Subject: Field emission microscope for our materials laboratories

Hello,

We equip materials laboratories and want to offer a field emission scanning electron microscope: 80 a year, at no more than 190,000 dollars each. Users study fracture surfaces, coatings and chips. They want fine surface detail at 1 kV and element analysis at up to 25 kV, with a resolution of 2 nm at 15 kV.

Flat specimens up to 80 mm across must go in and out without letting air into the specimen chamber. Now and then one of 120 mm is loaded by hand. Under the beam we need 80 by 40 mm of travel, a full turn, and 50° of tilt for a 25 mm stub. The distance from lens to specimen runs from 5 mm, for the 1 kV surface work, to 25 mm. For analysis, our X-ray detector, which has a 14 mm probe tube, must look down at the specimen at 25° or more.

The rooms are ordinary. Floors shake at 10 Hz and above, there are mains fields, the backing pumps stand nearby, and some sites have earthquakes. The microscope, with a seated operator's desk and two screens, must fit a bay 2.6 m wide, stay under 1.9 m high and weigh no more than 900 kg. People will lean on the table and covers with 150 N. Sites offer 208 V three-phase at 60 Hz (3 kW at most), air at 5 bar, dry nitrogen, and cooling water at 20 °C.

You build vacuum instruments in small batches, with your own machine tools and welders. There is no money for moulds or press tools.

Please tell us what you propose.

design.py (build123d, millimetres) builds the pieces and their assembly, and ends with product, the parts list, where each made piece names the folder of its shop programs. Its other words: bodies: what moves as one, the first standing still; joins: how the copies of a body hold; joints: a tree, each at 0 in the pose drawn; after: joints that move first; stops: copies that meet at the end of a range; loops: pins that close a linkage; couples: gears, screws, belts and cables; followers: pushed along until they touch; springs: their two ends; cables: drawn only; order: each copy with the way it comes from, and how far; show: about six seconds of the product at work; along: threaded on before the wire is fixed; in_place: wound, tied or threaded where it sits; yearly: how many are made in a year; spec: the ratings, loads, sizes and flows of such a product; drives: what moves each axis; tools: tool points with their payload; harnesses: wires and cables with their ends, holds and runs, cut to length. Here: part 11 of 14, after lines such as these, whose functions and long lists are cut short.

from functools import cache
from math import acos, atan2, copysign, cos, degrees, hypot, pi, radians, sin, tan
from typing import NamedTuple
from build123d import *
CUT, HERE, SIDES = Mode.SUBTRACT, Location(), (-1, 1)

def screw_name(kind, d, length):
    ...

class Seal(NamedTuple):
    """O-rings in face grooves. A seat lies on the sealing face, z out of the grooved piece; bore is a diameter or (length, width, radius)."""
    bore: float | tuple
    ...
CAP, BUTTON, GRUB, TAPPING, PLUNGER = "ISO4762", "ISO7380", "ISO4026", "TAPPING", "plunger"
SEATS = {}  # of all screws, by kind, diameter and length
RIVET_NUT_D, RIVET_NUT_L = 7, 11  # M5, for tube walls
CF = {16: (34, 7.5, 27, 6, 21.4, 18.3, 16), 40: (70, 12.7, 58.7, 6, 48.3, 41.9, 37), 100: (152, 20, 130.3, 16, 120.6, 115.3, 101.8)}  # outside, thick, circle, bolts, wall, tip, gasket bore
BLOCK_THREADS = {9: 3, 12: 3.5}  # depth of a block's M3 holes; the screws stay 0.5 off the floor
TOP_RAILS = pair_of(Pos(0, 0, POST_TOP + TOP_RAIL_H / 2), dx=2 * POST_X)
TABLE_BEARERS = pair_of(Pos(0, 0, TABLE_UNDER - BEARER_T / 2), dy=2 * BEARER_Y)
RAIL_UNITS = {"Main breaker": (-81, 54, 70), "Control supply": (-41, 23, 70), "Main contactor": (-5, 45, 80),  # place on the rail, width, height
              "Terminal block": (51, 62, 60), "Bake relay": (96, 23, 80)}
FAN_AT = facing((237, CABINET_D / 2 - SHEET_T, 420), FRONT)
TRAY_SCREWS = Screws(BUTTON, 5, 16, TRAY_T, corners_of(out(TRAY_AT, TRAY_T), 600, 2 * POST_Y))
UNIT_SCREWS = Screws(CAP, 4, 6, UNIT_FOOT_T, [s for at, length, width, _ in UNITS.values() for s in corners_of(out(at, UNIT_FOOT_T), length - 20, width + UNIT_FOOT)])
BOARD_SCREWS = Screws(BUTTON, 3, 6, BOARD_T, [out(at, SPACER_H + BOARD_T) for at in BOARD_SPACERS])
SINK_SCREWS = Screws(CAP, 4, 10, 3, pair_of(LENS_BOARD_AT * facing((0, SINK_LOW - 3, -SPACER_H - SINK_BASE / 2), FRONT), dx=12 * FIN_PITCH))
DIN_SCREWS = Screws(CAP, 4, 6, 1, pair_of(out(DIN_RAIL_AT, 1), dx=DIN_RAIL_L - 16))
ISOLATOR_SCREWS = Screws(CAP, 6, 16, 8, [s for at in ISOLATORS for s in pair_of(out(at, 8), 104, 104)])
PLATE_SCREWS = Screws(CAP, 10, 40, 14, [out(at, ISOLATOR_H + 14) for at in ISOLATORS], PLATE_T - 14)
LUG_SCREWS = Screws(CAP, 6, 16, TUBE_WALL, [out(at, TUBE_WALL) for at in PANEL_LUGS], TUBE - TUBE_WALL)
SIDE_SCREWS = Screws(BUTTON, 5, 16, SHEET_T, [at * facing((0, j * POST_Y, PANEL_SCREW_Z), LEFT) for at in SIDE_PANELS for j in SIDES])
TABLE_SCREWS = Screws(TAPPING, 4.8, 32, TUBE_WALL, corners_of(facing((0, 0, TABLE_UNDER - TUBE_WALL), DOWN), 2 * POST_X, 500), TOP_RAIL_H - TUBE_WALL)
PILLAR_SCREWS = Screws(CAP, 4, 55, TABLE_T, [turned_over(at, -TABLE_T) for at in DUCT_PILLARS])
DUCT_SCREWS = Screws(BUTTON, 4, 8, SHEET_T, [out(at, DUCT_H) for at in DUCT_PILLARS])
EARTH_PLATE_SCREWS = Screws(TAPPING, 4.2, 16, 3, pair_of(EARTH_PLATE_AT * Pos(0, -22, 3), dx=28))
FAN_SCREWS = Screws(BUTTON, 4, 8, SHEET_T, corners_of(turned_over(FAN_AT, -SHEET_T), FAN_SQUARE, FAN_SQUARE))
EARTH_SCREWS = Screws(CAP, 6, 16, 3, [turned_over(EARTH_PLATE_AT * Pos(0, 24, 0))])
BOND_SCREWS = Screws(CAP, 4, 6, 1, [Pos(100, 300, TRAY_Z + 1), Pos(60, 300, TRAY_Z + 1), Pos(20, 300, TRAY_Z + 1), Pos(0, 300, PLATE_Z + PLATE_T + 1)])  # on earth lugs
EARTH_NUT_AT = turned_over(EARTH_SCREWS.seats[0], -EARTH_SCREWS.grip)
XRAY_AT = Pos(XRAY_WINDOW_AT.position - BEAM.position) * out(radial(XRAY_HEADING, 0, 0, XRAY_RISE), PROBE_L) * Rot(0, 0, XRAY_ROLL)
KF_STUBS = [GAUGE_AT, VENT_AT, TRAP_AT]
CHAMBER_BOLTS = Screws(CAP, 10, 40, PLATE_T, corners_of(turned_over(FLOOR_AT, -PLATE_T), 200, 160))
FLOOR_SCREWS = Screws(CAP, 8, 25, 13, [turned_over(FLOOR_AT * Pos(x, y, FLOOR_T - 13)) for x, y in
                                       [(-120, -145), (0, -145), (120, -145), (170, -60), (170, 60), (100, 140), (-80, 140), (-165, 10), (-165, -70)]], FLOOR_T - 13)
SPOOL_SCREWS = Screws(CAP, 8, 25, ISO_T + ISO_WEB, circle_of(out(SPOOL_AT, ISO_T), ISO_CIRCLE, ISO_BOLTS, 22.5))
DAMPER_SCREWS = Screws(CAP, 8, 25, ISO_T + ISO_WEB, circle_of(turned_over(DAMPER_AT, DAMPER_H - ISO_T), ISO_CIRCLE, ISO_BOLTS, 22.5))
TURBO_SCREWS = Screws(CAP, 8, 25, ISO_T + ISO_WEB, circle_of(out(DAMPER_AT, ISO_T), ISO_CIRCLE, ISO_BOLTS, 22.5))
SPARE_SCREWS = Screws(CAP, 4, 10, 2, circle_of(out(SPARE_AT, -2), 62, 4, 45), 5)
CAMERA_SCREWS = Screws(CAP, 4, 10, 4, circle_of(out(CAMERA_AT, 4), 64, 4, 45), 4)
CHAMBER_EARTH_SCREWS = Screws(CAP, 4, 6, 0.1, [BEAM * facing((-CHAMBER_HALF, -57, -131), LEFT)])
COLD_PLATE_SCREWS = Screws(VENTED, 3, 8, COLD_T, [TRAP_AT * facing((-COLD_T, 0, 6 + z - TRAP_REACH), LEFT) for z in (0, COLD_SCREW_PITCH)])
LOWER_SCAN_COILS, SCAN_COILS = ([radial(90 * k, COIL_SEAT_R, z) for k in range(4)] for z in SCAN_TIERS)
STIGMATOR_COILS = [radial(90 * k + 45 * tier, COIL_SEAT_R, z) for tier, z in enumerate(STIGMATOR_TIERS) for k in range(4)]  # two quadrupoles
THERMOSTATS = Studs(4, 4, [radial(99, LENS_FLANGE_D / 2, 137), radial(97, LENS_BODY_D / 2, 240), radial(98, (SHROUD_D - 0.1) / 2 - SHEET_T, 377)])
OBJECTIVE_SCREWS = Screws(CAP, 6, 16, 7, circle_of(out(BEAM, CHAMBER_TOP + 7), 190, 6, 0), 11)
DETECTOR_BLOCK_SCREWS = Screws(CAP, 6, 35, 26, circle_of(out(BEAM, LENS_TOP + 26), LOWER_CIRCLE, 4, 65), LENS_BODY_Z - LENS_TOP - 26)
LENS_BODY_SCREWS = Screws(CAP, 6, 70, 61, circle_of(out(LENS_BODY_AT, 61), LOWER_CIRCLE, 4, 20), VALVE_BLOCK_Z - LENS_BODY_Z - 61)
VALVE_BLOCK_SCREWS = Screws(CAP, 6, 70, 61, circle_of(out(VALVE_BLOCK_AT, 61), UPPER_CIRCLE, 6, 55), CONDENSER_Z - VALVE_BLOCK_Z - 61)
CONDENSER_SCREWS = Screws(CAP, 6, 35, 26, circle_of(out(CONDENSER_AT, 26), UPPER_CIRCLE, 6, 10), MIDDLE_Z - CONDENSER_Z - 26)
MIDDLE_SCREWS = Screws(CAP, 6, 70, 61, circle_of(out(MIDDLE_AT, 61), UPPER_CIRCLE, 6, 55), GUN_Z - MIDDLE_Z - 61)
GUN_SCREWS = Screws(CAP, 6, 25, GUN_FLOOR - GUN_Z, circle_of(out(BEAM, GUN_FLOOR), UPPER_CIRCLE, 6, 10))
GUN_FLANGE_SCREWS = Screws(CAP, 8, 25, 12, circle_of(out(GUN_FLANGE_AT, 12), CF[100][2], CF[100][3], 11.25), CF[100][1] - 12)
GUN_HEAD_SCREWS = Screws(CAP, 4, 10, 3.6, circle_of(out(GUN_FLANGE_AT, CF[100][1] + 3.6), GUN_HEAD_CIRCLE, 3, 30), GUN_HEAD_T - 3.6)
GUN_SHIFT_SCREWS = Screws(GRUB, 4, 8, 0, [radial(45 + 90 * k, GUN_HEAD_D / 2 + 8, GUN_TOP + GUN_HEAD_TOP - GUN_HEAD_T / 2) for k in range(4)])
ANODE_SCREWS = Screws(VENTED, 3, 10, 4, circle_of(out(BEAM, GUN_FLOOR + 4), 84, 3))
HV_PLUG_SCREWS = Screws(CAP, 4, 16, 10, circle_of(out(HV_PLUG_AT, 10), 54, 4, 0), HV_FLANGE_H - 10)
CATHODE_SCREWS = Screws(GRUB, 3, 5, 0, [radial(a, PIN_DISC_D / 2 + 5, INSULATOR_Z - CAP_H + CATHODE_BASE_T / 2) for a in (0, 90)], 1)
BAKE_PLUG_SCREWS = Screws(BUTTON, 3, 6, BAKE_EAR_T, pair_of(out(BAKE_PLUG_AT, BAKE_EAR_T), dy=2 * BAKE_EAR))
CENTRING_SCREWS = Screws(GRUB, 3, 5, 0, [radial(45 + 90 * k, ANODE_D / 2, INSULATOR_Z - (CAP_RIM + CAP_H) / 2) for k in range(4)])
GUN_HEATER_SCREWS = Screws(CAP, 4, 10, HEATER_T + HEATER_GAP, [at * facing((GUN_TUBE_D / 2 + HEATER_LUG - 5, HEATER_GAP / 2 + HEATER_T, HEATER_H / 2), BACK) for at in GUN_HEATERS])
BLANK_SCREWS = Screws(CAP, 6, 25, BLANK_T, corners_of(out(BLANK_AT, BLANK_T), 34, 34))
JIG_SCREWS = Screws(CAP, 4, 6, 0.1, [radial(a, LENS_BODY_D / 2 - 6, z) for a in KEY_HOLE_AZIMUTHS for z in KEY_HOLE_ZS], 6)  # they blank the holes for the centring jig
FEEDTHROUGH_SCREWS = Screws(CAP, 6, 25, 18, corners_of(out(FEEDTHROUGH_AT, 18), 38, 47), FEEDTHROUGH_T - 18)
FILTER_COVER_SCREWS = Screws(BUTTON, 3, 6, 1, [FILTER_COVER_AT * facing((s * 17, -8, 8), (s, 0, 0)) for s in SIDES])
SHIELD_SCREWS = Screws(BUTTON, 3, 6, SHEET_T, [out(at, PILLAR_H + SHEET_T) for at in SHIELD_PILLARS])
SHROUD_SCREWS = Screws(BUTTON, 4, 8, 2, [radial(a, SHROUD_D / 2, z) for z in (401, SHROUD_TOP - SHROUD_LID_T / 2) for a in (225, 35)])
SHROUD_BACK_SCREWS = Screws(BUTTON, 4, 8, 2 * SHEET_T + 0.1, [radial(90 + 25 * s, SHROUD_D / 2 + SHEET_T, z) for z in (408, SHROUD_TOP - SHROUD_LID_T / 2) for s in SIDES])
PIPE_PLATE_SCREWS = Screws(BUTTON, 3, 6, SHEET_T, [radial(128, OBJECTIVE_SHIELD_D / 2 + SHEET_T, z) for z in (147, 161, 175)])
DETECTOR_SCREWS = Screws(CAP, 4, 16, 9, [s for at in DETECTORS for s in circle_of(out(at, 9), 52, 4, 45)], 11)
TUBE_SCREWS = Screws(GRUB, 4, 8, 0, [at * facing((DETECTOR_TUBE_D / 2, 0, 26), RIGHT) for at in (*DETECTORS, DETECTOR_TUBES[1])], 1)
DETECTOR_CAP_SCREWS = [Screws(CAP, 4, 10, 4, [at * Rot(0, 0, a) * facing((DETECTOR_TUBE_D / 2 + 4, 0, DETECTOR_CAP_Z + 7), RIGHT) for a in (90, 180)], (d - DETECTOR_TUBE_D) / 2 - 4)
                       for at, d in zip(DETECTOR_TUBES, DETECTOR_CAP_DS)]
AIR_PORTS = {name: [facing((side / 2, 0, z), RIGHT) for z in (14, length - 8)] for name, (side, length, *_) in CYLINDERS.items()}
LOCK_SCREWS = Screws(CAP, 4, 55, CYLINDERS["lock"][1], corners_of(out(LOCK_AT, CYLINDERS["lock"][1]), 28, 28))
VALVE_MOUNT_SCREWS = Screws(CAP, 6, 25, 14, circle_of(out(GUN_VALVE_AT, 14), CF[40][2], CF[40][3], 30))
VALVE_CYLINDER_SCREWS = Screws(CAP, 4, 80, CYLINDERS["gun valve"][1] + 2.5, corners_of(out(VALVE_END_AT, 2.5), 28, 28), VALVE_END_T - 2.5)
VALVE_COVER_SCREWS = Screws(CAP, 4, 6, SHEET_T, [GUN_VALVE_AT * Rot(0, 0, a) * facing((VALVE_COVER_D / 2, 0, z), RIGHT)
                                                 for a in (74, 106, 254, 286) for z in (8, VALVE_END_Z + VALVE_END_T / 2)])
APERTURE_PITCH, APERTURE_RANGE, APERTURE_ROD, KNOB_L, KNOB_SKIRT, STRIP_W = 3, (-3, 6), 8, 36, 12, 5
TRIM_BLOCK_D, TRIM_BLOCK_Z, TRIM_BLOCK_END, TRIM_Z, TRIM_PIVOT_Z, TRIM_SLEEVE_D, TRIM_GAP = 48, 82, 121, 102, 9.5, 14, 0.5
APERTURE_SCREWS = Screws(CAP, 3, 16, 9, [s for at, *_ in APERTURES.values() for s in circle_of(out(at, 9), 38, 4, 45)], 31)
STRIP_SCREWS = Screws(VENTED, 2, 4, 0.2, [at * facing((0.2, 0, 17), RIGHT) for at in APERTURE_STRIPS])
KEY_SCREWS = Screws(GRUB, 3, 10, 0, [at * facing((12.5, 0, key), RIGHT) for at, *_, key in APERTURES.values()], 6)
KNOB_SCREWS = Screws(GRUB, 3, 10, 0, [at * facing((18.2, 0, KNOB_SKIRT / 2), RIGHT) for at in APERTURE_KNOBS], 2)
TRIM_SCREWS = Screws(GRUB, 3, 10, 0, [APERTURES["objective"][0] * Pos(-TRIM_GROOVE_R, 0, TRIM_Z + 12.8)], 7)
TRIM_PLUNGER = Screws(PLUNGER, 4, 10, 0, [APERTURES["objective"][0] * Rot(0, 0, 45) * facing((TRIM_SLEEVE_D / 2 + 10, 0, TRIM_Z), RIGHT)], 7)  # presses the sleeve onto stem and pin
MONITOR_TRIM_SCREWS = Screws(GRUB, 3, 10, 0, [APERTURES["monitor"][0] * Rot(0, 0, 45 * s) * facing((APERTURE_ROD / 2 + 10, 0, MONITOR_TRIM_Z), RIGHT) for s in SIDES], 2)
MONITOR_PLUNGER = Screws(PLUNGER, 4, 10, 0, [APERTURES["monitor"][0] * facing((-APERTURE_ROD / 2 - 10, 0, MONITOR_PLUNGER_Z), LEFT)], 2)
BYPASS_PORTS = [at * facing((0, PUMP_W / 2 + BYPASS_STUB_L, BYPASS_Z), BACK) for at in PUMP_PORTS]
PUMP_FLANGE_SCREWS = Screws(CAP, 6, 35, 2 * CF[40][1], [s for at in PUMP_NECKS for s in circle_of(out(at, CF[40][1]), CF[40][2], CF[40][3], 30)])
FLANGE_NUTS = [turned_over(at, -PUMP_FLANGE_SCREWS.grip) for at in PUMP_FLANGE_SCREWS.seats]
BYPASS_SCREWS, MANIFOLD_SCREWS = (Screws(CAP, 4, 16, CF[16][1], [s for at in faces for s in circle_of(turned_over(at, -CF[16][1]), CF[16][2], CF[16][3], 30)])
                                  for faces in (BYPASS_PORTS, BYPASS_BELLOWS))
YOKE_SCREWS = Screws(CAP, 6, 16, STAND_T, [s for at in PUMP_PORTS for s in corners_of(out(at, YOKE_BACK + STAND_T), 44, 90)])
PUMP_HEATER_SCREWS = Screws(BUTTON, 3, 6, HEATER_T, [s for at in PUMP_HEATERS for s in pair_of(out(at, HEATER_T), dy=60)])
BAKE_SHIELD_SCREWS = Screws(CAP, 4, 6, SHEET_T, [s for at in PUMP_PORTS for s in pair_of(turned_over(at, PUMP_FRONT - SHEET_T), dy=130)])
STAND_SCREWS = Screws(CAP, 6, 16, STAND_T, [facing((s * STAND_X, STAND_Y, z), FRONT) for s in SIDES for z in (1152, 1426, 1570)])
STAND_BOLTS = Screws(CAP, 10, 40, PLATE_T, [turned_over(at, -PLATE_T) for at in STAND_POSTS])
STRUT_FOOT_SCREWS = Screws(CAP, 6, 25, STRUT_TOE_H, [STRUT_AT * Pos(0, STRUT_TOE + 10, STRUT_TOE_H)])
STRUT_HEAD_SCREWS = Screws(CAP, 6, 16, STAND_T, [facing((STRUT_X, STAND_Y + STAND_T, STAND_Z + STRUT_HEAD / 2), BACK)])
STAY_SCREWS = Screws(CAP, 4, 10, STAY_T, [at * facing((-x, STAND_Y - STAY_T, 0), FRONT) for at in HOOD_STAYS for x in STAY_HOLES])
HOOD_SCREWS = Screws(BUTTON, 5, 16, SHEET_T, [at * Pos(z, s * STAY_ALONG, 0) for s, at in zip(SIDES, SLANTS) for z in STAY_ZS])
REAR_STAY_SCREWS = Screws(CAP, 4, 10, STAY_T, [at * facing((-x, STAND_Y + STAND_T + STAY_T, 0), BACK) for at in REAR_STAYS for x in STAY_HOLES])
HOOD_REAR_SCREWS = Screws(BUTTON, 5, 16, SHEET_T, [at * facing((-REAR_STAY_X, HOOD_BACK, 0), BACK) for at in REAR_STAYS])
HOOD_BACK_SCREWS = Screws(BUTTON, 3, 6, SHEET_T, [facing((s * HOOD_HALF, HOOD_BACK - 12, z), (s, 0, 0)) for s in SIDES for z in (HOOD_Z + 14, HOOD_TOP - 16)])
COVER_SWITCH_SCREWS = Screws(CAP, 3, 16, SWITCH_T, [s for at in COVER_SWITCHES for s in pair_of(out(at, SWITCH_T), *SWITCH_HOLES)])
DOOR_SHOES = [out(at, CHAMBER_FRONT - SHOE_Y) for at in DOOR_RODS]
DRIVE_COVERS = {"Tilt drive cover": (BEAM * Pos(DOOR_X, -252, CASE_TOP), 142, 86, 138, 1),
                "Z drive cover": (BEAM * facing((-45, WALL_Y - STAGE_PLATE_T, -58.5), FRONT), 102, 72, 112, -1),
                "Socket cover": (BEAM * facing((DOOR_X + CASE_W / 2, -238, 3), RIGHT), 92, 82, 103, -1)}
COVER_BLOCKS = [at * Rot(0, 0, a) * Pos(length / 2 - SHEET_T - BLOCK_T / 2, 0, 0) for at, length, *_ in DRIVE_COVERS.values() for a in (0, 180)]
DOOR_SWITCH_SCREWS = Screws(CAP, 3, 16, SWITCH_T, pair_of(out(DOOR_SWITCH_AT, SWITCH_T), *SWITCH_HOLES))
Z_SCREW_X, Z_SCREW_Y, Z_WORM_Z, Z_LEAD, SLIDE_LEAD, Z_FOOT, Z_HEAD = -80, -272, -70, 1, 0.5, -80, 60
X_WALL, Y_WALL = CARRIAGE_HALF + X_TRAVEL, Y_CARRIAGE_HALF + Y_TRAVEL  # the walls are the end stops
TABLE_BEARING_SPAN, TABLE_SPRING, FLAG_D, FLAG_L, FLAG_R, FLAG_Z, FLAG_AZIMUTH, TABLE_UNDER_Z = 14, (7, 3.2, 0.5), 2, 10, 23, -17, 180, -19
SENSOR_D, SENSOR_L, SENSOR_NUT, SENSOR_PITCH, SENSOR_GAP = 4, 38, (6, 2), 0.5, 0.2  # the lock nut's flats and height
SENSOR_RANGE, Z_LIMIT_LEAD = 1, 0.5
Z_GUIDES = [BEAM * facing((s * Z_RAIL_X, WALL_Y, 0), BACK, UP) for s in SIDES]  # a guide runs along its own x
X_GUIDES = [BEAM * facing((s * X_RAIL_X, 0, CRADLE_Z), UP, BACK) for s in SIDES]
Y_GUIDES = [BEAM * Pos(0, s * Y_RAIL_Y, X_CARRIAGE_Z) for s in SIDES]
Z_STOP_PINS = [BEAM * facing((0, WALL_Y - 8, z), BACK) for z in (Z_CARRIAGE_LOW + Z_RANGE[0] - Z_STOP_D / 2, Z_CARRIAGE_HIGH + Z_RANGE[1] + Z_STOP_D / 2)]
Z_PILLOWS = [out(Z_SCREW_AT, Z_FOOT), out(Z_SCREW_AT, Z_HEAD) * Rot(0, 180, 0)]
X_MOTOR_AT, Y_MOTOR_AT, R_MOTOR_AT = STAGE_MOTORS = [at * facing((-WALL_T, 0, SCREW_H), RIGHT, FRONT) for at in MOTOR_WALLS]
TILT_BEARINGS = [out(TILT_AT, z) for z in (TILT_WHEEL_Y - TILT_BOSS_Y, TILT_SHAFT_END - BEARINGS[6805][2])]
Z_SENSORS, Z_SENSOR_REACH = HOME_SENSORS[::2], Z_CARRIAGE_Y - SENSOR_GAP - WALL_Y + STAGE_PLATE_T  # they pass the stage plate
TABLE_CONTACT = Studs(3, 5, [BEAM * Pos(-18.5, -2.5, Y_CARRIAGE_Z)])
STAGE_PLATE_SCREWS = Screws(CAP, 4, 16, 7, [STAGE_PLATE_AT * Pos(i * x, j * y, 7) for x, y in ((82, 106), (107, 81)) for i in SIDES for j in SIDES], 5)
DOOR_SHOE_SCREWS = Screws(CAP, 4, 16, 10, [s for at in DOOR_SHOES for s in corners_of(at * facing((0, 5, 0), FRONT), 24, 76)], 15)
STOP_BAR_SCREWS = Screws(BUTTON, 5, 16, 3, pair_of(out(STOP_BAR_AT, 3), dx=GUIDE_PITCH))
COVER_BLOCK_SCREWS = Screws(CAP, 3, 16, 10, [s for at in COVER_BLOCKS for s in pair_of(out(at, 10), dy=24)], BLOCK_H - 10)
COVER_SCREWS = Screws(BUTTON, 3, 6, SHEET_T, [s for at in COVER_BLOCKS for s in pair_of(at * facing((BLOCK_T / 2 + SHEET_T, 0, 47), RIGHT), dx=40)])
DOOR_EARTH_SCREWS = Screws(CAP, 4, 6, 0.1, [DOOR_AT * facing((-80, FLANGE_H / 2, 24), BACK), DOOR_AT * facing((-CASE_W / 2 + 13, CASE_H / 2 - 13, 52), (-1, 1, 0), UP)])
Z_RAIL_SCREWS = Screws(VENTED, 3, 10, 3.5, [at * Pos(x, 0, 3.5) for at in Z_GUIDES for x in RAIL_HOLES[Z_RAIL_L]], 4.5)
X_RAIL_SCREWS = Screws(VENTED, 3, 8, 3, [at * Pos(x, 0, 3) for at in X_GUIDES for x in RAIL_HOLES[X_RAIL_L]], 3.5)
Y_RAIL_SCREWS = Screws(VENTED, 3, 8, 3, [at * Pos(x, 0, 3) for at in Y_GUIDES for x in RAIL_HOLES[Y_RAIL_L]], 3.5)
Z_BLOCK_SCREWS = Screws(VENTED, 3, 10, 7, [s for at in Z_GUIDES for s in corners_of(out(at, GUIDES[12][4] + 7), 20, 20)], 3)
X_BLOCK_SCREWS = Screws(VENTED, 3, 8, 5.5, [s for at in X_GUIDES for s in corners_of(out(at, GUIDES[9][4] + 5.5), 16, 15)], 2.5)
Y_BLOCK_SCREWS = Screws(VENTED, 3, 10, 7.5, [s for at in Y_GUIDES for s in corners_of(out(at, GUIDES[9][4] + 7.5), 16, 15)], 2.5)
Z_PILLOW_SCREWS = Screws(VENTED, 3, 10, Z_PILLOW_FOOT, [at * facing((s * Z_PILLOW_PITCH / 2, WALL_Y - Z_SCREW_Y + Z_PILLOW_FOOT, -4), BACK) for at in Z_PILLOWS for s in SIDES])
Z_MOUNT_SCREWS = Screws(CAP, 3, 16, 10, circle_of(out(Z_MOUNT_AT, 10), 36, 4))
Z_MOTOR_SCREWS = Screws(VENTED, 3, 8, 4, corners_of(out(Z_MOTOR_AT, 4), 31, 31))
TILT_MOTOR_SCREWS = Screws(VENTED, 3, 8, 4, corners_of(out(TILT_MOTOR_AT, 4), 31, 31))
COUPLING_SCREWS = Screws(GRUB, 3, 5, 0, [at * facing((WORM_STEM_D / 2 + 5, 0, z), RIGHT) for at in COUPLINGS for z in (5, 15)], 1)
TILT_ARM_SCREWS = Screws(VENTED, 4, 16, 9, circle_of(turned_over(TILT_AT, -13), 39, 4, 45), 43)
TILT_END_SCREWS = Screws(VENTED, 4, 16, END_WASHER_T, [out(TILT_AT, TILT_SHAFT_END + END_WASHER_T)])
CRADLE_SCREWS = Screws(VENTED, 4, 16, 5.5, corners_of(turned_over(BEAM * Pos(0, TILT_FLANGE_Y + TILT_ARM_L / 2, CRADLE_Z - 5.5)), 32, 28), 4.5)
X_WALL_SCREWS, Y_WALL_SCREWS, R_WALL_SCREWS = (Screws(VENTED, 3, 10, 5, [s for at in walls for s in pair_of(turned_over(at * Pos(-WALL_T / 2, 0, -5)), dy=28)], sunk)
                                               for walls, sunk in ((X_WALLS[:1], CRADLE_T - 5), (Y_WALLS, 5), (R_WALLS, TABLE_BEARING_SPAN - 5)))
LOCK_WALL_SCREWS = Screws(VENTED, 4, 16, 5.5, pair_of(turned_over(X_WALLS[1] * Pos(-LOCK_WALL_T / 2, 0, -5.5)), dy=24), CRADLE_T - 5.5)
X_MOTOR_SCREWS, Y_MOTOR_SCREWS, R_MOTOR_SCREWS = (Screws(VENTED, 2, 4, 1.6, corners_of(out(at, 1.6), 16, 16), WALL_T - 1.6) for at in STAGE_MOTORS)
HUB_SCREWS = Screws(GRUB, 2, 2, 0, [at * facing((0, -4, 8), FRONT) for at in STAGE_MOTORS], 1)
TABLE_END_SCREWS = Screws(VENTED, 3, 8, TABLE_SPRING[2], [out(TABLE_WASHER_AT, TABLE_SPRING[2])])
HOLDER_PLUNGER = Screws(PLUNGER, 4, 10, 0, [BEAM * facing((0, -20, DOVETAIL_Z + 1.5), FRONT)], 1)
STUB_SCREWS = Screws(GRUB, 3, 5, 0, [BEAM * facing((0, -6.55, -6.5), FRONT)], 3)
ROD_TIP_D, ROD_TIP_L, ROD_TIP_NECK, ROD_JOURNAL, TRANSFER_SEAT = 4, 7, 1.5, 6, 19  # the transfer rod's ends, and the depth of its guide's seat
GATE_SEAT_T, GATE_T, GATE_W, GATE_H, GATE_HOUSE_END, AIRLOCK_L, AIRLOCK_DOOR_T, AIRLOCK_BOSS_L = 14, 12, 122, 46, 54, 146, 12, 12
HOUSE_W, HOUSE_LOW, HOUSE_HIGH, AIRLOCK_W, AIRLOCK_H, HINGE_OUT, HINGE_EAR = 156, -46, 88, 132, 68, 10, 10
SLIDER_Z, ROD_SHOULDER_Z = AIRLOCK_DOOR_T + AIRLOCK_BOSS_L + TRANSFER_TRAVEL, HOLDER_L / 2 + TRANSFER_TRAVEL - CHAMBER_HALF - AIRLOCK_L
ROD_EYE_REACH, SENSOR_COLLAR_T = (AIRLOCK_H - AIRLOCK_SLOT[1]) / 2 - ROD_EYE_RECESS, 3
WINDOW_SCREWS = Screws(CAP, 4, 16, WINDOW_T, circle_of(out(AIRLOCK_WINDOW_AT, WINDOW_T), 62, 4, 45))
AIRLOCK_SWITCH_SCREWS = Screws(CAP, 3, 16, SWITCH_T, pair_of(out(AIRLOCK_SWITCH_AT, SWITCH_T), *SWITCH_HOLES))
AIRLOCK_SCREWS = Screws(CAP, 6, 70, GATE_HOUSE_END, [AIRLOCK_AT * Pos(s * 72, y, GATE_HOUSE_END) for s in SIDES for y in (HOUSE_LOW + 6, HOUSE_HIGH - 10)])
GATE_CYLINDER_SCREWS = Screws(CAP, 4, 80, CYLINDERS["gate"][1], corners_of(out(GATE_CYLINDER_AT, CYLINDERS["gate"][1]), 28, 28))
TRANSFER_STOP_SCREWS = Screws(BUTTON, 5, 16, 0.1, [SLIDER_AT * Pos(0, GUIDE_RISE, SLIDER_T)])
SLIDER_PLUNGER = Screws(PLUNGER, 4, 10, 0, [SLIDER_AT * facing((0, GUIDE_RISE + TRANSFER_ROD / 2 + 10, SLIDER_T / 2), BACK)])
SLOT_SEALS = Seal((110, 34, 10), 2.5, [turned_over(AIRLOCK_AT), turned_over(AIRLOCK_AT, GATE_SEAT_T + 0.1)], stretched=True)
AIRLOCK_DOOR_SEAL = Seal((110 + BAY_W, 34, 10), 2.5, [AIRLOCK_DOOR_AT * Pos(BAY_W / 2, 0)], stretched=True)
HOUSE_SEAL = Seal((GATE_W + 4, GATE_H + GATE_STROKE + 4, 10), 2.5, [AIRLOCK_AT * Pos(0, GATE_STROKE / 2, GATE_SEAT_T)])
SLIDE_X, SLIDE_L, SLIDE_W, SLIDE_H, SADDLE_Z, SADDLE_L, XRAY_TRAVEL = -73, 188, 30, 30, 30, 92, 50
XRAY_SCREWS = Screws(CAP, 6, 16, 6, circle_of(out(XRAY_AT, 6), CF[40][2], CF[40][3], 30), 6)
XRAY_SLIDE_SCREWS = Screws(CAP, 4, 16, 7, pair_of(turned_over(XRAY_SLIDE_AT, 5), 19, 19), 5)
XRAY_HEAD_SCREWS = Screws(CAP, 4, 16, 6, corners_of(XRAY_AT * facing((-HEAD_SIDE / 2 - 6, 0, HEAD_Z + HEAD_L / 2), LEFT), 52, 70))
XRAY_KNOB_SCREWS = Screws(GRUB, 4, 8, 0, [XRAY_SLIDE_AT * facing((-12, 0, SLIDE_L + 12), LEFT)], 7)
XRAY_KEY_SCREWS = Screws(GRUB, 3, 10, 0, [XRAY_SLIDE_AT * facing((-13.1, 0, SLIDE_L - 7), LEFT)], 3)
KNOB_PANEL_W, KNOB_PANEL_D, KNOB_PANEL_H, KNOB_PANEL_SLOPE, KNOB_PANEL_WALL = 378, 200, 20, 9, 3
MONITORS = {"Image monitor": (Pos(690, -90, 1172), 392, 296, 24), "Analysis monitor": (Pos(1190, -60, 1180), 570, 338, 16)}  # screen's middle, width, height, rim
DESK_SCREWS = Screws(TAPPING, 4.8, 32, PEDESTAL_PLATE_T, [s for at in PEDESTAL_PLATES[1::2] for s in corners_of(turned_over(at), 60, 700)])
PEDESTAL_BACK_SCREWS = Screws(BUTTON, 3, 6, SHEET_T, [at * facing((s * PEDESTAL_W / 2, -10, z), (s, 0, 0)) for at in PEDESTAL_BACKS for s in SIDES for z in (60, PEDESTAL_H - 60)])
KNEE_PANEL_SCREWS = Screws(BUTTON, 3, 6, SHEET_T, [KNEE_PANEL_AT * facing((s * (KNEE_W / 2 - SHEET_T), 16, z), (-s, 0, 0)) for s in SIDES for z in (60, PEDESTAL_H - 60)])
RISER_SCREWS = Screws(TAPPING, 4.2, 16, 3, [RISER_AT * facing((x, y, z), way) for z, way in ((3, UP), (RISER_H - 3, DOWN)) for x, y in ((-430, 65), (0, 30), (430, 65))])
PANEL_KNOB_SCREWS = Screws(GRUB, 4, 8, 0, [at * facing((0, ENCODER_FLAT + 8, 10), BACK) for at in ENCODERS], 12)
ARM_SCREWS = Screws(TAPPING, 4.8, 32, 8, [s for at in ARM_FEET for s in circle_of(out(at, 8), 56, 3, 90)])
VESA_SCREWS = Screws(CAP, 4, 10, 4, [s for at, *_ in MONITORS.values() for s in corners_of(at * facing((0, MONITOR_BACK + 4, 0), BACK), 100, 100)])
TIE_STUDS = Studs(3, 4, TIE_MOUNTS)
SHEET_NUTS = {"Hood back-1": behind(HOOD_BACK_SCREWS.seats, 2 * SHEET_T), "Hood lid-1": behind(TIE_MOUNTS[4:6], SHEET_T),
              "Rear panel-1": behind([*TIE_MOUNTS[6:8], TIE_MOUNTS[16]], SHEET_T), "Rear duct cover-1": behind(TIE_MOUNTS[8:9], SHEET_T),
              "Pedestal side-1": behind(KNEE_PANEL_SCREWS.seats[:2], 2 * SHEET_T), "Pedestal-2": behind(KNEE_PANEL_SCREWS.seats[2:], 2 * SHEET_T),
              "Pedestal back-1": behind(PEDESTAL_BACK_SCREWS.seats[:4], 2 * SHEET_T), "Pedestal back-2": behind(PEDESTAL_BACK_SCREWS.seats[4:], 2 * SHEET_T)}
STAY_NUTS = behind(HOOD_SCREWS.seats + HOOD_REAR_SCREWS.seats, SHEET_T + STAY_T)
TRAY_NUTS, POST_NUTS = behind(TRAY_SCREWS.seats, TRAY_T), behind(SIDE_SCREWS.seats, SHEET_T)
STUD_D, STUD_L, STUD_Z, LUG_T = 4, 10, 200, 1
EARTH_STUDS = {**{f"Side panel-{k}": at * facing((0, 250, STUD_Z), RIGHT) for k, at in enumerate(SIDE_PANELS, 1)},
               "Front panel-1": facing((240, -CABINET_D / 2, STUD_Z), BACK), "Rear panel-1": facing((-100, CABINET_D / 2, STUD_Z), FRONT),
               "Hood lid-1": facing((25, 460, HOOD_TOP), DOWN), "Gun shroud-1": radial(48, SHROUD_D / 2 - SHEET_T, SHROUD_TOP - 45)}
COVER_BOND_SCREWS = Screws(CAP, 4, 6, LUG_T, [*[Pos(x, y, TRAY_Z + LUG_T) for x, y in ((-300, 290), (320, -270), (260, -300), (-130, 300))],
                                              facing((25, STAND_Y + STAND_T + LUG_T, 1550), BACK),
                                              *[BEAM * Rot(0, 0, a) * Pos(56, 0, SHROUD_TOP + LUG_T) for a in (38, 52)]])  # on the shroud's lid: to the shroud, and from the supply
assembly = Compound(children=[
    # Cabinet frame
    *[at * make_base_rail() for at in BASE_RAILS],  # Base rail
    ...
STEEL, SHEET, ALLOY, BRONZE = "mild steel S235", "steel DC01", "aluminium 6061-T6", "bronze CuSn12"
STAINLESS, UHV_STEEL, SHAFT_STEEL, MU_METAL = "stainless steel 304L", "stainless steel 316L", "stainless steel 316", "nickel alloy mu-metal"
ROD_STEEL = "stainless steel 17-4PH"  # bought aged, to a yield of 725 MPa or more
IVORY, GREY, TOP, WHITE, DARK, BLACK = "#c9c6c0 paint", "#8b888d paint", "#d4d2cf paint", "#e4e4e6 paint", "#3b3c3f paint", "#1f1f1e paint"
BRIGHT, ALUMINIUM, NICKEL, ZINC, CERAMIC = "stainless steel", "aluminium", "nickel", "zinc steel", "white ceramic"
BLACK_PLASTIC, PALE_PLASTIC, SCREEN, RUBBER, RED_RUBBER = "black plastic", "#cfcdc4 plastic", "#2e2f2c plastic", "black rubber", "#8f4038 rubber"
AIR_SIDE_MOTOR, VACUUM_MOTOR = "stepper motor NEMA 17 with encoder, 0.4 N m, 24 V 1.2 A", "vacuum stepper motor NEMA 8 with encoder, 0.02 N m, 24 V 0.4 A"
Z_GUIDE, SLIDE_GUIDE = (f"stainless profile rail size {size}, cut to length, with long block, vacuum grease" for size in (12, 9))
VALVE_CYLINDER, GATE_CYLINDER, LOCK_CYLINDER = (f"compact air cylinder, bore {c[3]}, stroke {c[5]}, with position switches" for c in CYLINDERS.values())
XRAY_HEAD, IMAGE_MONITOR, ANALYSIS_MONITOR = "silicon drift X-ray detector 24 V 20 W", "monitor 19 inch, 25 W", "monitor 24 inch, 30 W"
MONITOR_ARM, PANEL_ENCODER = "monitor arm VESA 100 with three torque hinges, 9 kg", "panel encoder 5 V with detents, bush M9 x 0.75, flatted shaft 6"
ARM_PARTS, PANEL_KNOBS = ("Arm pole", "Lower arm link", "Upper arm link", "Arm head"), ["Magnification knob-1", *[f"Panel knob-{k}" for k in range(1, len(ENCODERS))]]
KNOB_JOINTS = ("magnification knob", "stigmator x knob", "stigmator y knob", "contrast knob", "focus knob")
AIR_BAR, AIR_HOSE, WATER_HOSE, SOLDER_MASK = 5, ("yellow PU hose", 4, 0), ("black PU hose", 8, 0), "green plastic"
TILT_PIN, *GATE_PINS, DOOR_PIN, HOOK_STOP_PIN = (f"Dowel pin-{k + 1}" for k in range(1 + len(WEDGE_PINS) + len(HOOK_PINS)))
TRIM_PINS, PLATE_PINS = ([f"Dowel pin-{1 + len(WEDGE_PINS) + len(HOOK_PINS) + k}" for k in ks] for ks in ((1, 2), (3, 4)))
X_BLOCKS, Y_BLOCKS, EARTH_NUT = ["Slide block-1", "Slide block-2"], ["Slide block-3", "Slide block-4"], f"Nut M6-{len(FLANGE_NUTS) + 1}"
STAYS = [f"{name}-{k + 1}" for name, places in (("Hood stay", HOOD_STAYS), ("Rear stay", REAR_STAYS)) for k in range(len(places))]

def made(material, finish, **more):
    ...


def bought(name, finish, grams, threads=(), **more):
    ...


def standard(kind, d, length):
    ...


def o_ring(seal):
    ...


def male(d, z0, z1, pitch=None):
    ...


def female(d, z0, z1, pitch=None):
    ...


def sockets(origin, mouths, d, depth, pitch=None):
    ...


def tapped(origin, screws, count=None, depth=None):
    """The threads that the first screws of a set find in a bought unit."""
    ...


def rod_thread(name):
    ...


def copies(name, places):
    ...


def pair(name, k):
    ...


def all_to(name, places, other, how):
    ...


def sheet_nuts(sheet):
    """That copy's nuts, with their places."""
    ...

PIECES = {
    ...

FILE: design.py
    "Slide block": bought(SLIDE_GUIDE, BRIGHT, 26, tapped(X_GUIDES[0], X_BLOCK_SCREWS, 4, BLOCK_THREADS[9])),
    "Lock wall": made(ALLOY, ALUMINIUM),
    "X carriage": made(ALLOY, ALUMINIUM),
    "Y rail": bought(SLIDE_GUIDE, BRIGHT, 38),
    "Vacuum motor": bought(VACUUM_MOTOR, BRIGHT, 76, tapped(X_MOTOR_AT, X_MOTOR_SCREWS)),
    "Vacuum motor shaft": bought(VACUUM_MOTOR, BRIGHT, 4),
    "X lead screw": made(SHAFT_STEEL, BRIGHT, threads=male(6, 15, 2 * X_WALL + 4, SLIDE_LEAD)),
    "Y carriage": made(ALLOY, ALUMINIUM),
    "Y lead screw": made(SHAFT_STEEL, BRIGHT, threads=male(6, 15, 2 * Y_WALL + 4, SLIDE_LEAD)),
    "Rotation worm": made(SHAFT_STEEL, BRIGHT),
    "Rotary table": made(SHAFT_STEEL, BRIGHT),
    "Rotation wheel": made("PEEK", "tan plastic"),
    "Table spring washer": bought("stainless disc spring 7 x 3.2 x 0.3, 0.55 high when free", BRIGHT, 0.1),
    "Table flag": {"bought": f"ISO2338 {FLAG_D}x{FLAG_L}"},
    "Table contact": bought("gold spring contact 0.5 N on a PEEK pillar M3, with lead", "tan plastic", 0.5, male(TABLE_CONTACT.d, -TABLE_CONTACT.length, 0)),
    "Motor can": made(MU_METAL, BRIGHT),
    "Wall sensor": bought(f"inductive sensor M{SENSOR_D} x {SENSOR_PITCH} with O-ring collar, flush, range {SENSOR_RANGE}, tight to vacuum, 24 V 0.2 W", BRIGHT, 9, male(SENSOR_D, -Z_SENSOR_REACH, 0, SENSOR_PITCH)),
    "Home sensor": bought(f"inductive sensor M{SENSOR_D} x {SENSOR_PITCH} x {SENSOR_L}, flush, range {SENSOR_RANGE}, tight to vacuum, 24 V 0.2 W", BRIGHT, 4, male(SENSOR_D, -SENSOR_L, 0, SENSOR_PITCH)),
    "Home sensor nut": bought(f"flat lock nut M{SENSOR_D} x {SENSOR_PITCH}", BRIGHT, 0.3, female(SENSOR_D, 0, SENSOR_NUT[1], SENSOR_PITCH)),
    "Specimen holder": made(ALLOY, ALUMINIUM),
    "Ball plunger M4x10": bought("spring ball plunger M4 x 10, stainless, 12 N", BRIGHT, 0.8, male(4, -10, 0)),
    "Specimen stub": bought("pin stub 25, pin 3.1", ALUMINIUM, 4, material=ALLOY),
    "Tie mount": bought("screw-in cable tie mount with stud M3, PEEK", "tan plastic", 0.4, male(TIE_STUDS.d, -TIE_STUDS.length, 0), material="PEEK"),
    "Stage socket": bought("vacuum feedthrough socket with plug and tie bar, 37 poles, sealed M36 x 1", NICKEL, 120, male(36, -12, 0, 1)),
    "Current socket": bought("BNC vacuum feedthrough with plug and 1 megohm to its shell, sealed M12 x 1", "brass", 45, male(12, -10, 0, 1)),
    "Cover block": made(ALLOY, ALUMINIUM),
    **{name + part: made(SHEET, IVORY) for name in DRIVE_COVERS for part in ("", " plate")},
    "Door rod": made(ROD_STEEL, BRIGHT),
    "Stop bar": made(STAINLESS, BRIGHT),
    # Airlock
    "Slot seal": o_ring(SLOT_SEALS),
    "Airlock door seal": o_ring(AIRLOCK_DOOR_SEAL),
    "Rod seal": o_ring(Seal(8, 2, [])),
    "Airlock body": made(ALLOY, IVORY, inside=ALUMINIUM),
    "Airlock window": bought("sight glass 72 x 8: lead glass fused into a stainless flange with O-ring groove", "clear", 200),
    "Airlock gate": made(STAINLESS, BRIGHT),
    "Gate carrier": made(BRONZE, "bronze"),
    "Gate house seal": o_ring(HOUSE_SEAL),
    "Gate seat": made(STAINLESS, BRIGHT),
    "Gate cylinder": bought(GATE_CYLINDER, ALUMINIUM, 190, sockets(HERE, AIR_PORTS["gate"], 5, 5)),
    "Gate cylinder rod": bought(GATE_CYLINDER, BRIGHT, 50, male(5, GATE_H / 2 - HOUSE_HIGH - 8, GATE_H / 2 - HOUSE_HIGH)),
    "Airlock union": bought("compression union, sealed M10 x 1, for hose 8", BRIGHT, 35, male(10, 0, 8, 1)),
    "Airlock gauge": bought("Pirani gauge with lead, sealed M10 x 1, 24 V 1 W", ALUMINIUM, 90, male(10, -8, 0, 1)),
    "Rod eye": bought("reflex light sensor M5 x 0.5 with O-ring collar, reach 20, tight to vacuum, 24 V 0.4 W", BRIGHT, 10, male(5, -ROD_EYE_REACH, 0, SENSOR_PITCH)),
    "Airlock door": made(STAINLESS, BRIGHT),
    "Transfer guide": made(ROD_STEEL, BRIGHT),
    "Transfer rod": made(ROD_STEEL, BRIGHT, threads=male(ROD_TIP_D, ROD_SHOULDER_Z - ROD_TIP_L, ROD_SHOULDER_Z - ROD_TIP_NECK)),
    "Transfer slider": made(BRONZE, NICKEL),
    "Transfer knob": bought("knurled thumb screw M3 x 10, head 14", BRIGHT, 9, male(3, -10, 0)),
    "Airlock hinge pin": {"bought": "ISO2338 6x70"},
    "Airlock hook": made(STAINLESS, BRIGHT),
    "Hook pivot": made(ROD_STEEL, BRIGHT),
    # X-ray detector
    "X ray plate": made(STAINLESS, BRIGHT),
    "X ray slide": made(ALLOY, ALUMINIUM),
    "X ray saddle": made(ALLOY, BLACK, threads=female(8, SADDLE_Z, SADDLE_Z + 16)),
    "X ray lead screw": made(SHAFT_STEEL, BRIGHT, threads=male(8, SADDLE_Z + 0.2, SADDLE_Z + 80)),
    "X ray knob": made(ALLOY, BLACK),
    "X ray knob cap": made("acetal (POM)", "white plastic"),
    "X ray detector": bought(XRAY_HEAD, "#8e9099 paint", 1900, tapped(XRAY_AT, XRAY_HEAD_SCREWS)),
    "X ray detector cap": bought(XRAY_HEAD, WHITE, 300),
    # Stage lock
    "Lock cylinder": bought(LOCK_CYLINDER, ALUMINIUM, 150, sockets(HERE, AIR_PORTS["lock"], 5, 5)),
    "Lock cylinder rod": bought(LOCK_CYLINDER, BRIGHT, 60),
    # Ion pumps
    "Pump front": made(STAINLESS, BRIGHT),
    "Pump body": made(STAINLESS, BRIGHT),
    "Pump lid": made(STAINLESS, BRIGHT),
    "Pump heater": bought("mica strip heater 140 x 40, 208 V 120 W, with thermostat and thermal fuse", BRIGHT, 110),
    "Pump cathode": made("titanium grade 2", "titanium"),
    "Pump anode": made(STAINLESS, BRIGHT),
    "Anode standoff": bought("ceramic standoff 10 kV with weldable ends", CERAMIC, 8, material=STAINLESS),
    "Pump feedthrough": bought("weldable ceramic feedthrough with slit spring pin and plug, 7 kV", BRIGHT, 70, material=STAINLESS),
    "Bypass stub": made(UHV_STEEL, BRIGHT),
    "Bypass gasket": bought("CF16 gasket", "copper", 3, material="copper OFHC"),
    "Bypass valve": bought("all-metal angle valve CF16, hand-operated, bakes to 300 C", BRIGHT, 400,
                           tapped(BYPASS_PORTS[0], BYPASS_SCREWS, CF[16][3]) + tapped(BYPASS_PORTS[0], MANIFOLD_SCREWS, CF[16][3]), material=UHV_STEEL),
    "Bypass bellows": bought("formed bellows with a CF16 flange and a weld end", BRIGHT, 55, material=UHV_STEEL),
    "Bypass manifold": made(UHV_STEEL, BRIGHT),
    "Manifold cap": made(UHV_STEEL, BRIGHT),
    "Bypass line": bought("corrugated stainless hose KF25 x 500", BRIGHT, 340),
    "Pump magnet": bought("ferrite magnet 140 x 100 x 20", BLACK, 1370),
    "Pump yoke": made(STEEL, BLACK),
    "Stand plate": made(STEEL, DARK),
    "Hood stay": made(STEEL, ZINC),
    "Rear stay": made(STEEL, ZINC),
    "Stand post": made(STAINLESS, BRIGHT),
    "Stand strut": made(STEEL, DARK),
    "Bake shield": made(SHEET, BLACK),
    "Nut M6": {"bought": "ISO4032 M6"},
    "Front duct cover": made(SHEET, IVORY),
    "Rear duct cover": made(SHEET, IVORY),
    "Vacuum gauge": bought("thermal and cold-cathode gauge KF25, 24 V 2 W", ALUMINIUM, 700),
    "Vent valve": bought("solenoid vent valve KF25, 24 V 3 W", ALUMINIUM, 250),
    # Shroud and apertures
    "Gun shroud": made(MU_METAL, IVORY),
    "Shroud back": made(MU_METAL, NICKEL),  # bare, so that its screws bond it to the earthed lid
    "Lens thermostat": bought("ceramic bimetal thermostat with M4 stud, opens at 50 C, bears 220 C, 24 V 1 A", BRIGHT, 6, male(THERMOSTATS.d, -THERMOSTATS.length, 0)),
    "Flow switch": bought("water flow switch with reed contact, opens under 0.5 l/min, 24 V 0.5 A, push-in collets for stem 10 and hose 8", BLACK_PLASTIC, 15),
    "Shroud lid": made(ALLOY, IVORY),
    "Heater socket": bought("rectangular bake heater socket with plug and locking bail, 250 V 5 A, and type K thermocouple jack", NICKEL, 110),
    "Aperture strip": bought("molybdenum aperture strip, openings of 100, 50, 50 and 30 um", BRIGHT, 0.3, material="molybdenum"),
    "Monitor strip": made("molybdenum", BRIGHT),
    "Monitor strip holder": made("nickel alloy Kovar", BRIGHT),
    "Monitor insulator": made("ceramic Al2O3", CERAMIC),
    "Monitor bellows": made(UHV_STEEL, BRIGHT),
    "Monitor seal": bought("silver-plated metal C-ring 25 x 2", BRIGHT, 1.3),
    "Monitor feedthrough": bought("weldable ceramic coaxial feedthrough with a flying lead, M8 outside", BRIGHT, 9, male(8, 4, 12), material=UHV_STEEL),
    "Aperture knob": made(ALLOY, ALUMINIUM, threads=female(6, KNOB_SKIRT, KNOB_L)),
    "Objective aperture body": made(STAINLESS, BRIGHT),
    "Aperture sleeve": made(STAINLESS, BRIGHT),
    "Sleeve seal": o_ring(Seal(TRIM_SLEEVE_D, 2, [])),
    "Monitor aperture body": made(STAINLESS, BRIGHT),
    "Objective aperture rod": made("phosphor bronze", "bronze", threads=rod_thread("objective")),
    "Monitor aperture rod": made("phosphor bronze", "bronze", threads=rod_thread("monitor")),
    "Trim knob": made(ROD_STEEL, BRIGHT),
    "Monitor amplifier": bought("beam monitor amplifier 12 V 1 W on a coaxial M8 socket", ALUMINIUM, 90, female(8, 0, 10)),
    # Hood
    "Hood": made(SHEET, IVORY),
    "Hood lid": made(SHEET, IVORY),
    "Cable bridge": made(SHEET, IVORY),
    "Hood back": made(SHEET, IVORY),
    # Cabinet panels, pump lines and floor brackets
    "Panel lug": made(STEEL, GREY),
    "Front panel": made(SHEET, GREY),
    "Switch strip": made(SHEET, DARK),
    "Stop button": bought("emergency stop button 22, two breaking contacts, 24 V 3 A", "#d8303c plastic", 60, male(22, -12, 0, 1)),
    "Stop button nut": bought("ring nut M22 x 1", BLACK_PLASTIC, 2, female(22, 0, 5, 1)),
    "Vacuum meter": bought("panel meter 72 x 26 for the vacuum gauges, 24 V 1 W", BLACK_PLASTIC, 50),
    "Strip switch": bought("momentary rocker switch 19 x 13, 24 V 3 A", PALE_PLASTIC, 6),
    "Strip lamp": bought("snap-in panel LED 6, 24 V 0.2 W", "#5f8f6a plastic", 2),
    "Rear panel": made(SHEET, GREY),
    "Cabinet fan": bought("axial fan 92 x 25 with threaded inserts, 24 V 3 W", BLACK_PLASTIC, 100, tapped(FAN_AT, FAN_SCREWS)),
    "Mains gland": bought("cable gland M20 x 1.5 with cord grip", "grey plastic", 14, male(20, -10, 0, 1.5)),
    "Side panel": made(SHEET, GREY),
    "Panel latch": bought("slotted quarter-turn latch M20 x 1.5", NICKEL, 45, male(20, -14, 0, 1.5)),
    "Lock nut M20": bought("lock nut M20 x 1.5", NICKEL, 6, female(20, 0, 4, 1.5)),
    "Floor bracket": made(STEEL, WHITE),
    "Bracket shoe": made(STEEL, WHITE),
    "Floor anchor": bought("floor anchor M10 with nut and washer", ZINC, 26),
    "Line weight": made("cast iron", "#2c2e2a paint"),
    "Line pipe": made(STAINLESS, BRIGHT),
    "Backing line": bought("corrugated stainless hose KF25, to the backing pump", BRIGHT, 150),
    "Backing hose": bought("rubber vacuum hose 18 x 32, to the roughing pump", RED_RUBBER, 110, material="rubber NR"),
    "Foreline hose": bought("rubber vacuum hose 18 x 32 x 1100", RED_RUBBER, 700, material="rubber NR"),
    "Roughing hose": bought("rubber vacuum hose 18 x 32 x 950", RED_RUBBER, 600, material="rubber NR"),
    # Display desk
    "Desk top": made("MDF", TOP),
    "Pedestal": made(SHEET, GREY),
    "Pedestal side": made(SHEET, GREY),
    "Pedestal plate": made(STEEL, GREY),
    "Pedestal plinth": made(STEEL, GREY),
    "Knee panel": made(SHEET, DARK),
    "Computer": bought("control computer with scan generator and frame grabber, 208 V 300 W", DARK, 11000),
    "Heat sink": made("aluminium 6063-T6", ALUMINIUM),
    "Thermal pad": bought("insulating thermal pad 120 x 34 x 0.5, 3 W/m K", "grey rubber", 5, material="silicone"),
    "Lens board": made("FR4", SOLDER_MASK),
    "Pedestal back": made(SHEET, GREY),
    "Shelf riser": made(STEEL, DARK),
    "Shelf": made("MDF", TOP),
    "Arm pole": bought(MONITOR_ARM, DARK, 900),
    "Lower arm link": bought(MONITOR_ARM, ALUMINIUM, 700),
    "Upper arm link": bought(MONITOR_ARM, DARK, 500),
    "Arm head": bought(MONITOR_ARM, BLACK, 400),
    "Image monitor": bought(IMAGE_MONITOR, "#a4a5a5 plastic", 3600, tapped(MONITORS["Image monitor"][0], VESA_SCREWS, 4)),
    "Image screen": bought(IMAGE_MONITOR, SCREEN, 400),
    "Analysis monitor": bought(ANALYSIS_MONITOR, BLACK_PLASTIC, 4800, tapped(MONITORS["Image monitor"][0], VESA_SCREWS, 4)),
    "Knob panel": made("PA12", PALE_PLASTIC),
    "Knob fascia": made("ABS", "#74787f plastic"),
    "Knob board": made("FR4", SOLDER_MASK),
    "Encoder": bought(PANEL_ENCODER, NICKEL, 11, male(9, -KNOB_PANEL_WALL, 3, 0.75)),
    "Encoder shaft": bought(PANEL_ENCODER, NICKEL, 4),
    "Encoder nut": bought("flat nut M9 x 0.75", NICKEL, 1, female(9, 0, 2, 0.75)),
    "Magnification knob": made(ALLOY, DARK),
    "Panel knob": made(ALLOY, DARK),
    "Keyboard": bought("USB keyboard", BLACK_PLASTIC, 800),
    "Trackball": bought("stage trackball", PALE_PLASTIC, 500),
    "Mouse": bought("cordless mouse with its own cell", BLACK_PLASTIC, 100),
    "Sheet nut": {"bought": "CLINCH M3"},
    "Stay nut": {"bought": "CLINCH M5"},
    "Rivet nut": bought("knurled steel rivet nut M5 with flush head, hole 7", ZINC, 2, female(5, RIVET_NUT_L - 6, RIVET_NUT_L)),
    "Earth stud": {"bought": f"STUD M{STUD_D}x{STUD_L}"},
    "Stud nut": {"bought": f"ISO4032 M{STUD_D}"},

    **{screw_name(*size): standard(*size) for size in SEATS if size[0] != PLUNGER},
}

product = {
    "name": "Field emission scanning electron microscope",
    "yearly": 80,
    "pieces": {name: piece if "bought" in piece else {"folder": name.lower().replace(" ", "_"), **piece} for name, piece in PIECES.items()},
    "bodies": {
        "frame": ["Base rail-1"],
        "gun valve": ["Valve stem-1", "End washer-1", "Valve cylinder rod-1"],
        "door": ["Stage case-1", *copies("Door shoe", DOOR_SHOES), *DOOR_SHOE_SCREWS.copies,
            *DOOR_EARTH_SCREWS.copies, "Door seal-1", "Stage plate seal-1", "Column seal-1", *PLATE_PINS,
            "Stage plate-1", *copies("Wall sensor", Z_SENSORS), "Rod seal-6", "Rod seal-7", *copies("Z stop pin", Z_STOP_PINS), *copies("Z rail", Z_GUIDES),
            *Z_RAIL_SCREWS.copies, "Worm seal-1", "Z motor mount-1",
            *pair("Small bearing", 1), "Port seal-3", *Z_MOUNT_SCREWS.copies,
            "Stage motor-1", *Z_MOTOR_SCREWS.copies, *copies("Z pillow block", Z_PILLOWS),
            *pair("Z bearing", 1), *Z_PILLOW_SCREWS.copies,
            *STAGE_PLATE_SCREWS.copies, "Tie mount-2", "Tie mount-3",
            "Stage socket-1", "Current socket-1", *copies("Cover block", COVER_BLOCKS),
            *COVER_BLOCK_SCREWS.copies, *[f"{name}{part}-1" for name in DRIVE_COVERS for part in ("", " plate")],
            *COVER_SCREWS.copies],
        "z": [*copies("Z block", Z_GUIDES), "Tilt worm seal-1", "Z carriage-1", "Z nut-1", *copies("Tilt bearing", TILT_BEARINGS),
            *pair("Small bearing", 2), *Z_BLOCK_SCREWS.copies, "Tilt column-1",
            "Stage motor-2", *TILT_MOTOR_SCREWS.copies, "Home sensor-1", "Home sensor nut-1"],
        "z worm": ["Slip clutch-1", *COUPLING_SCREWS.copies[:2], *pair("Small bearing ring", 1), "Z worm-1",
            "Stage motor shaft-1"],
        "tilt worm": ["Slip clutch-2", *COUPLING_SCREWS.copies[2:], *pair("Small bearing ring", 2),
            "Tilt worm-1", "Stage motor shaft-2"],
        "tilt": [*copies("Tilt bearing ring", TILT_BEARINGS), "Tilt shaft-1", "Tilt wheel-1", TILT_PIN, "Tilt arm-1",
            *TILT_ARM_SCREWS.copies, "End washer-2", TILT_END_SCREWS.copies[0], "Motor wall-1",
            "End bearing-1", "Tilt cradle-1", *copies("X rail", X_GUIDES), *X_RAIL_SCREWS.copies,
            "Lock wall-1", *X_WALL_SCREWS.copies, *LOCK_WALL_SCREWS.copies, "Vacuum motor-1",
            *X_MOTOR_SCREWS.copies, *CRADLE_SCREWS.copies, "Tie mount-1",
            "Home sensor-2", "Home sensor nut-2", "Motor can-1"],
        "z screw": ["Z lead screw-1", "Z wheel-1", *pair("Z bearing ring", 1)],
        "x": ["Motor wall-2", "End wall-1", "Slide nut-1", "Nut spring-1", "Floating nut-1", "End bearing-2", *X_BLOCKS, "X carriage-1",
            *copies("Y rail", Y_GUIDES), *Y_RAIL_SCREWS.copies,
            *Y_WALL_SCREWS.copies, *X_BLOCK_SCREWS.copies, "Vacuum motor-2",
            *Y_MOTOR_SCREWS.copies, "Home sensor-3", "Home sensor nut-3", "Motor can-2"],
        "y": ["Motor wall-3", "End wall-2", "Slide nut-2", "Nut spring-2", "Floating nut-2", "End bearing-3", *Y_BLOCKS, "Y carriage-1",
            *pair("Small bearing", 3), "Home sensor-4", "Home sensor nut-4", "Table contact-1", "Motor can-3", *R_WALL_SCREWS.copies,
            *Y_BLOCK_SCREWS.copies, "Vacuum motor-3",
            *R_MOTOR_SCREWS.copies],
        "x screw": ["End bearing ring-1", HUB_SCREWS.copies[0], "Vacuum motor shaft-1", "X lead screw-1"],
        "y screw": ["End bearing ring-2", HUB_SCREWS.copies[1], "Vacuum motor shaft-2", "Y lead screw-1"],
        "rotation worm": ["End bearing ring-3", HUB_SCREWS.copies[2], "Vacuum motor shaft-3", "Rotation worm-1"],
        "rotation": [*pair("Small bearing ring", 3), "Table flag-1", "Table spring washer-1", "Rotary table-1", "Rotation wheel-1", "Specimen holder-1",
            HOLDER_PLUNGER.copies[0], "Specimen stub-1", STUB_SCREWS.copies[0], TABLE_END_SCREWS.copies[0]],
        "gate": ["Gate carrier-1", *GATE_PINS, "Gate cylinder rod-1"],
        "gate wedge": ["Airlock gate-1", "Slot seal-2"],
        "airlock hook": ["Airlock hook-1"],
        "airlock door": ["Rod seal-2", "Airlock door-1", DOOR_PIN, "Transfer guide-1", TRANSFER_STOP_SCREWS.copies[0]],
        "transfer rod": ["Transfer slider-1", *SLIDER_PLUNGER.copies],
        "transfer key": ["Transfer rod-1", "Transfer knob-1"],
        "x-ray detector": ["X ray saddle-1", "X ray detector-1", "X ray detector cap-1", *XRAY_HEAD_SCREWS.copies],
        "x-ray knob": ["X ray lead screw-1", "X ray knob-1", "X ray knob cap-1", XRAY_KNOB_SCREWS.copies[0]],
        "stage lock": ["Lock cylinder rod-1"],
        "trim knob": ["Trim knob-1"],
        "aperture trim": ["Aperture sleeve-1", "Rod seal-3", KEY_SCREWS.copies[0]],
        "objective aperture": ["Aperture strip-1", STRIP_SCREWS.copies[0], "Objective aperture rod-1"],
        "monitor aperture": ["Monitor strip-1", "Monitor strip holder-1", "Monitor insulator-1", STRIP_SCREWS.copies[1], "Monitor aperture rod-1"],
        "objective knob": ["Aperture knob-1", KNOB_SCREWS.copies[0]],
        "monitor knob": ["Aperture knob-2", KNOB_SCREWS.copies[1]],
        **{name: [knob, f"Encoder shaft-{k}", screw] for k, (name, knob, screw) in enumerate(zip(KNOB_JOINTS, PANEL_KNOBS, PANEL_KNOB_SCREWS.copies), 1)},
        "image swing": ["Lower arm link-1"], "image elbow": ["Upper arm link-1"], "image pan": ["Arm head-1", "Image monitor-1", "Image screen-1", *VESA_SCREWS.copies[:4]],
        "analysis swing": ["Lower arm link-2"], "analysis elbow": ["Upper arm link-2"], "analysis pan": ["Arm head-2", "Analysis monitor-1", *VESA_SCREWS.copies[4:]],
    },
    "joins": [
        # Frame: MIG welds
        *[[f"Cross rail-{j}", f"Base rail-{i}", "weld"] for i in (1, 2) for j in (1, 2)],
        *[[f"{piece}-{k + 1}", f"{rail}-{k // 2 + 1}", "weld"] for k in range(4)
          for piece, rail in (("Foot pad", "Base rail"), ("Frame post", "Base rail"), ("Frame post", "Top rail"))],
        *[join for rail in copies("Top rail", TOP_RAILS) for join in all_to("Table bearer", TABLE_BEARERS, rail, "weld")],
        *[[f"{piece}-{k + 1}", f"Isolator beam-{k % 2 + 1}", "weld"] for k in range(4) for piece in ("Frame post", "Isolator seat")],
        # Nuts and studs in tube and sheet
        *[[f"Rivet nut-{k}", tube, "crimp"] for k, tube in enumerate([*pair("Cross rail", 1) * 2, *[f"Frame post-{post}" for post in (1, 2, 4, 3)]], 1)],
        *[[nut, sheet, "press"] for sheet in SHEET_NUTS for nut, _ in sheet_nuts(sheet)], *[[f"Stay nut-{k}", stay, "press"] for k, stay in enumerate(STAYS, 1)],
        *[[f"Earth stud-{k}", sheet, "press"] for k, sheet in enumerate(EARTH_STUDS, 1)],
        # Switchgear
        *[[f"{name}-1", "DIN rail-1", "snap"] for name in RAIL_UNITS],
        # Chamber: TIG welds, tight to vacuum
        ["Spare port boss-1", "Chamber-1", "weld"], ["Valve neck-2", "Chamber-1", "weld"], ["Pump spool-1", "Chamber floor-1", "weld"],
        ["Roughing stub-1", "Pump spool-1", "weld"], *all_to("Port stub", KF_STUBS, "Chamber-1", "weld"),
        # Lenses: coils are potted, poles pressed
        ["Objective gap ring-1", "Objective yoke-1", "solder"], ["Objective coil-1", "Objective pole-1", "glue"], ["Scan former-1", "Objective pole-1", "glue"],
        ["Liner tube-1", "Liner flange-1", "solder"], ["Upper liner-1", "Liner flange-2", "solder"], *all_to("Scan coil", SCAN_COILS, "Scan former-1", "glue"),
        ["Stigmator former-1", "Lens body-1", "glue"], *all_to("Stigmator coil", STIGMATOR_COILS, "Stigmator former-1", "glue"),
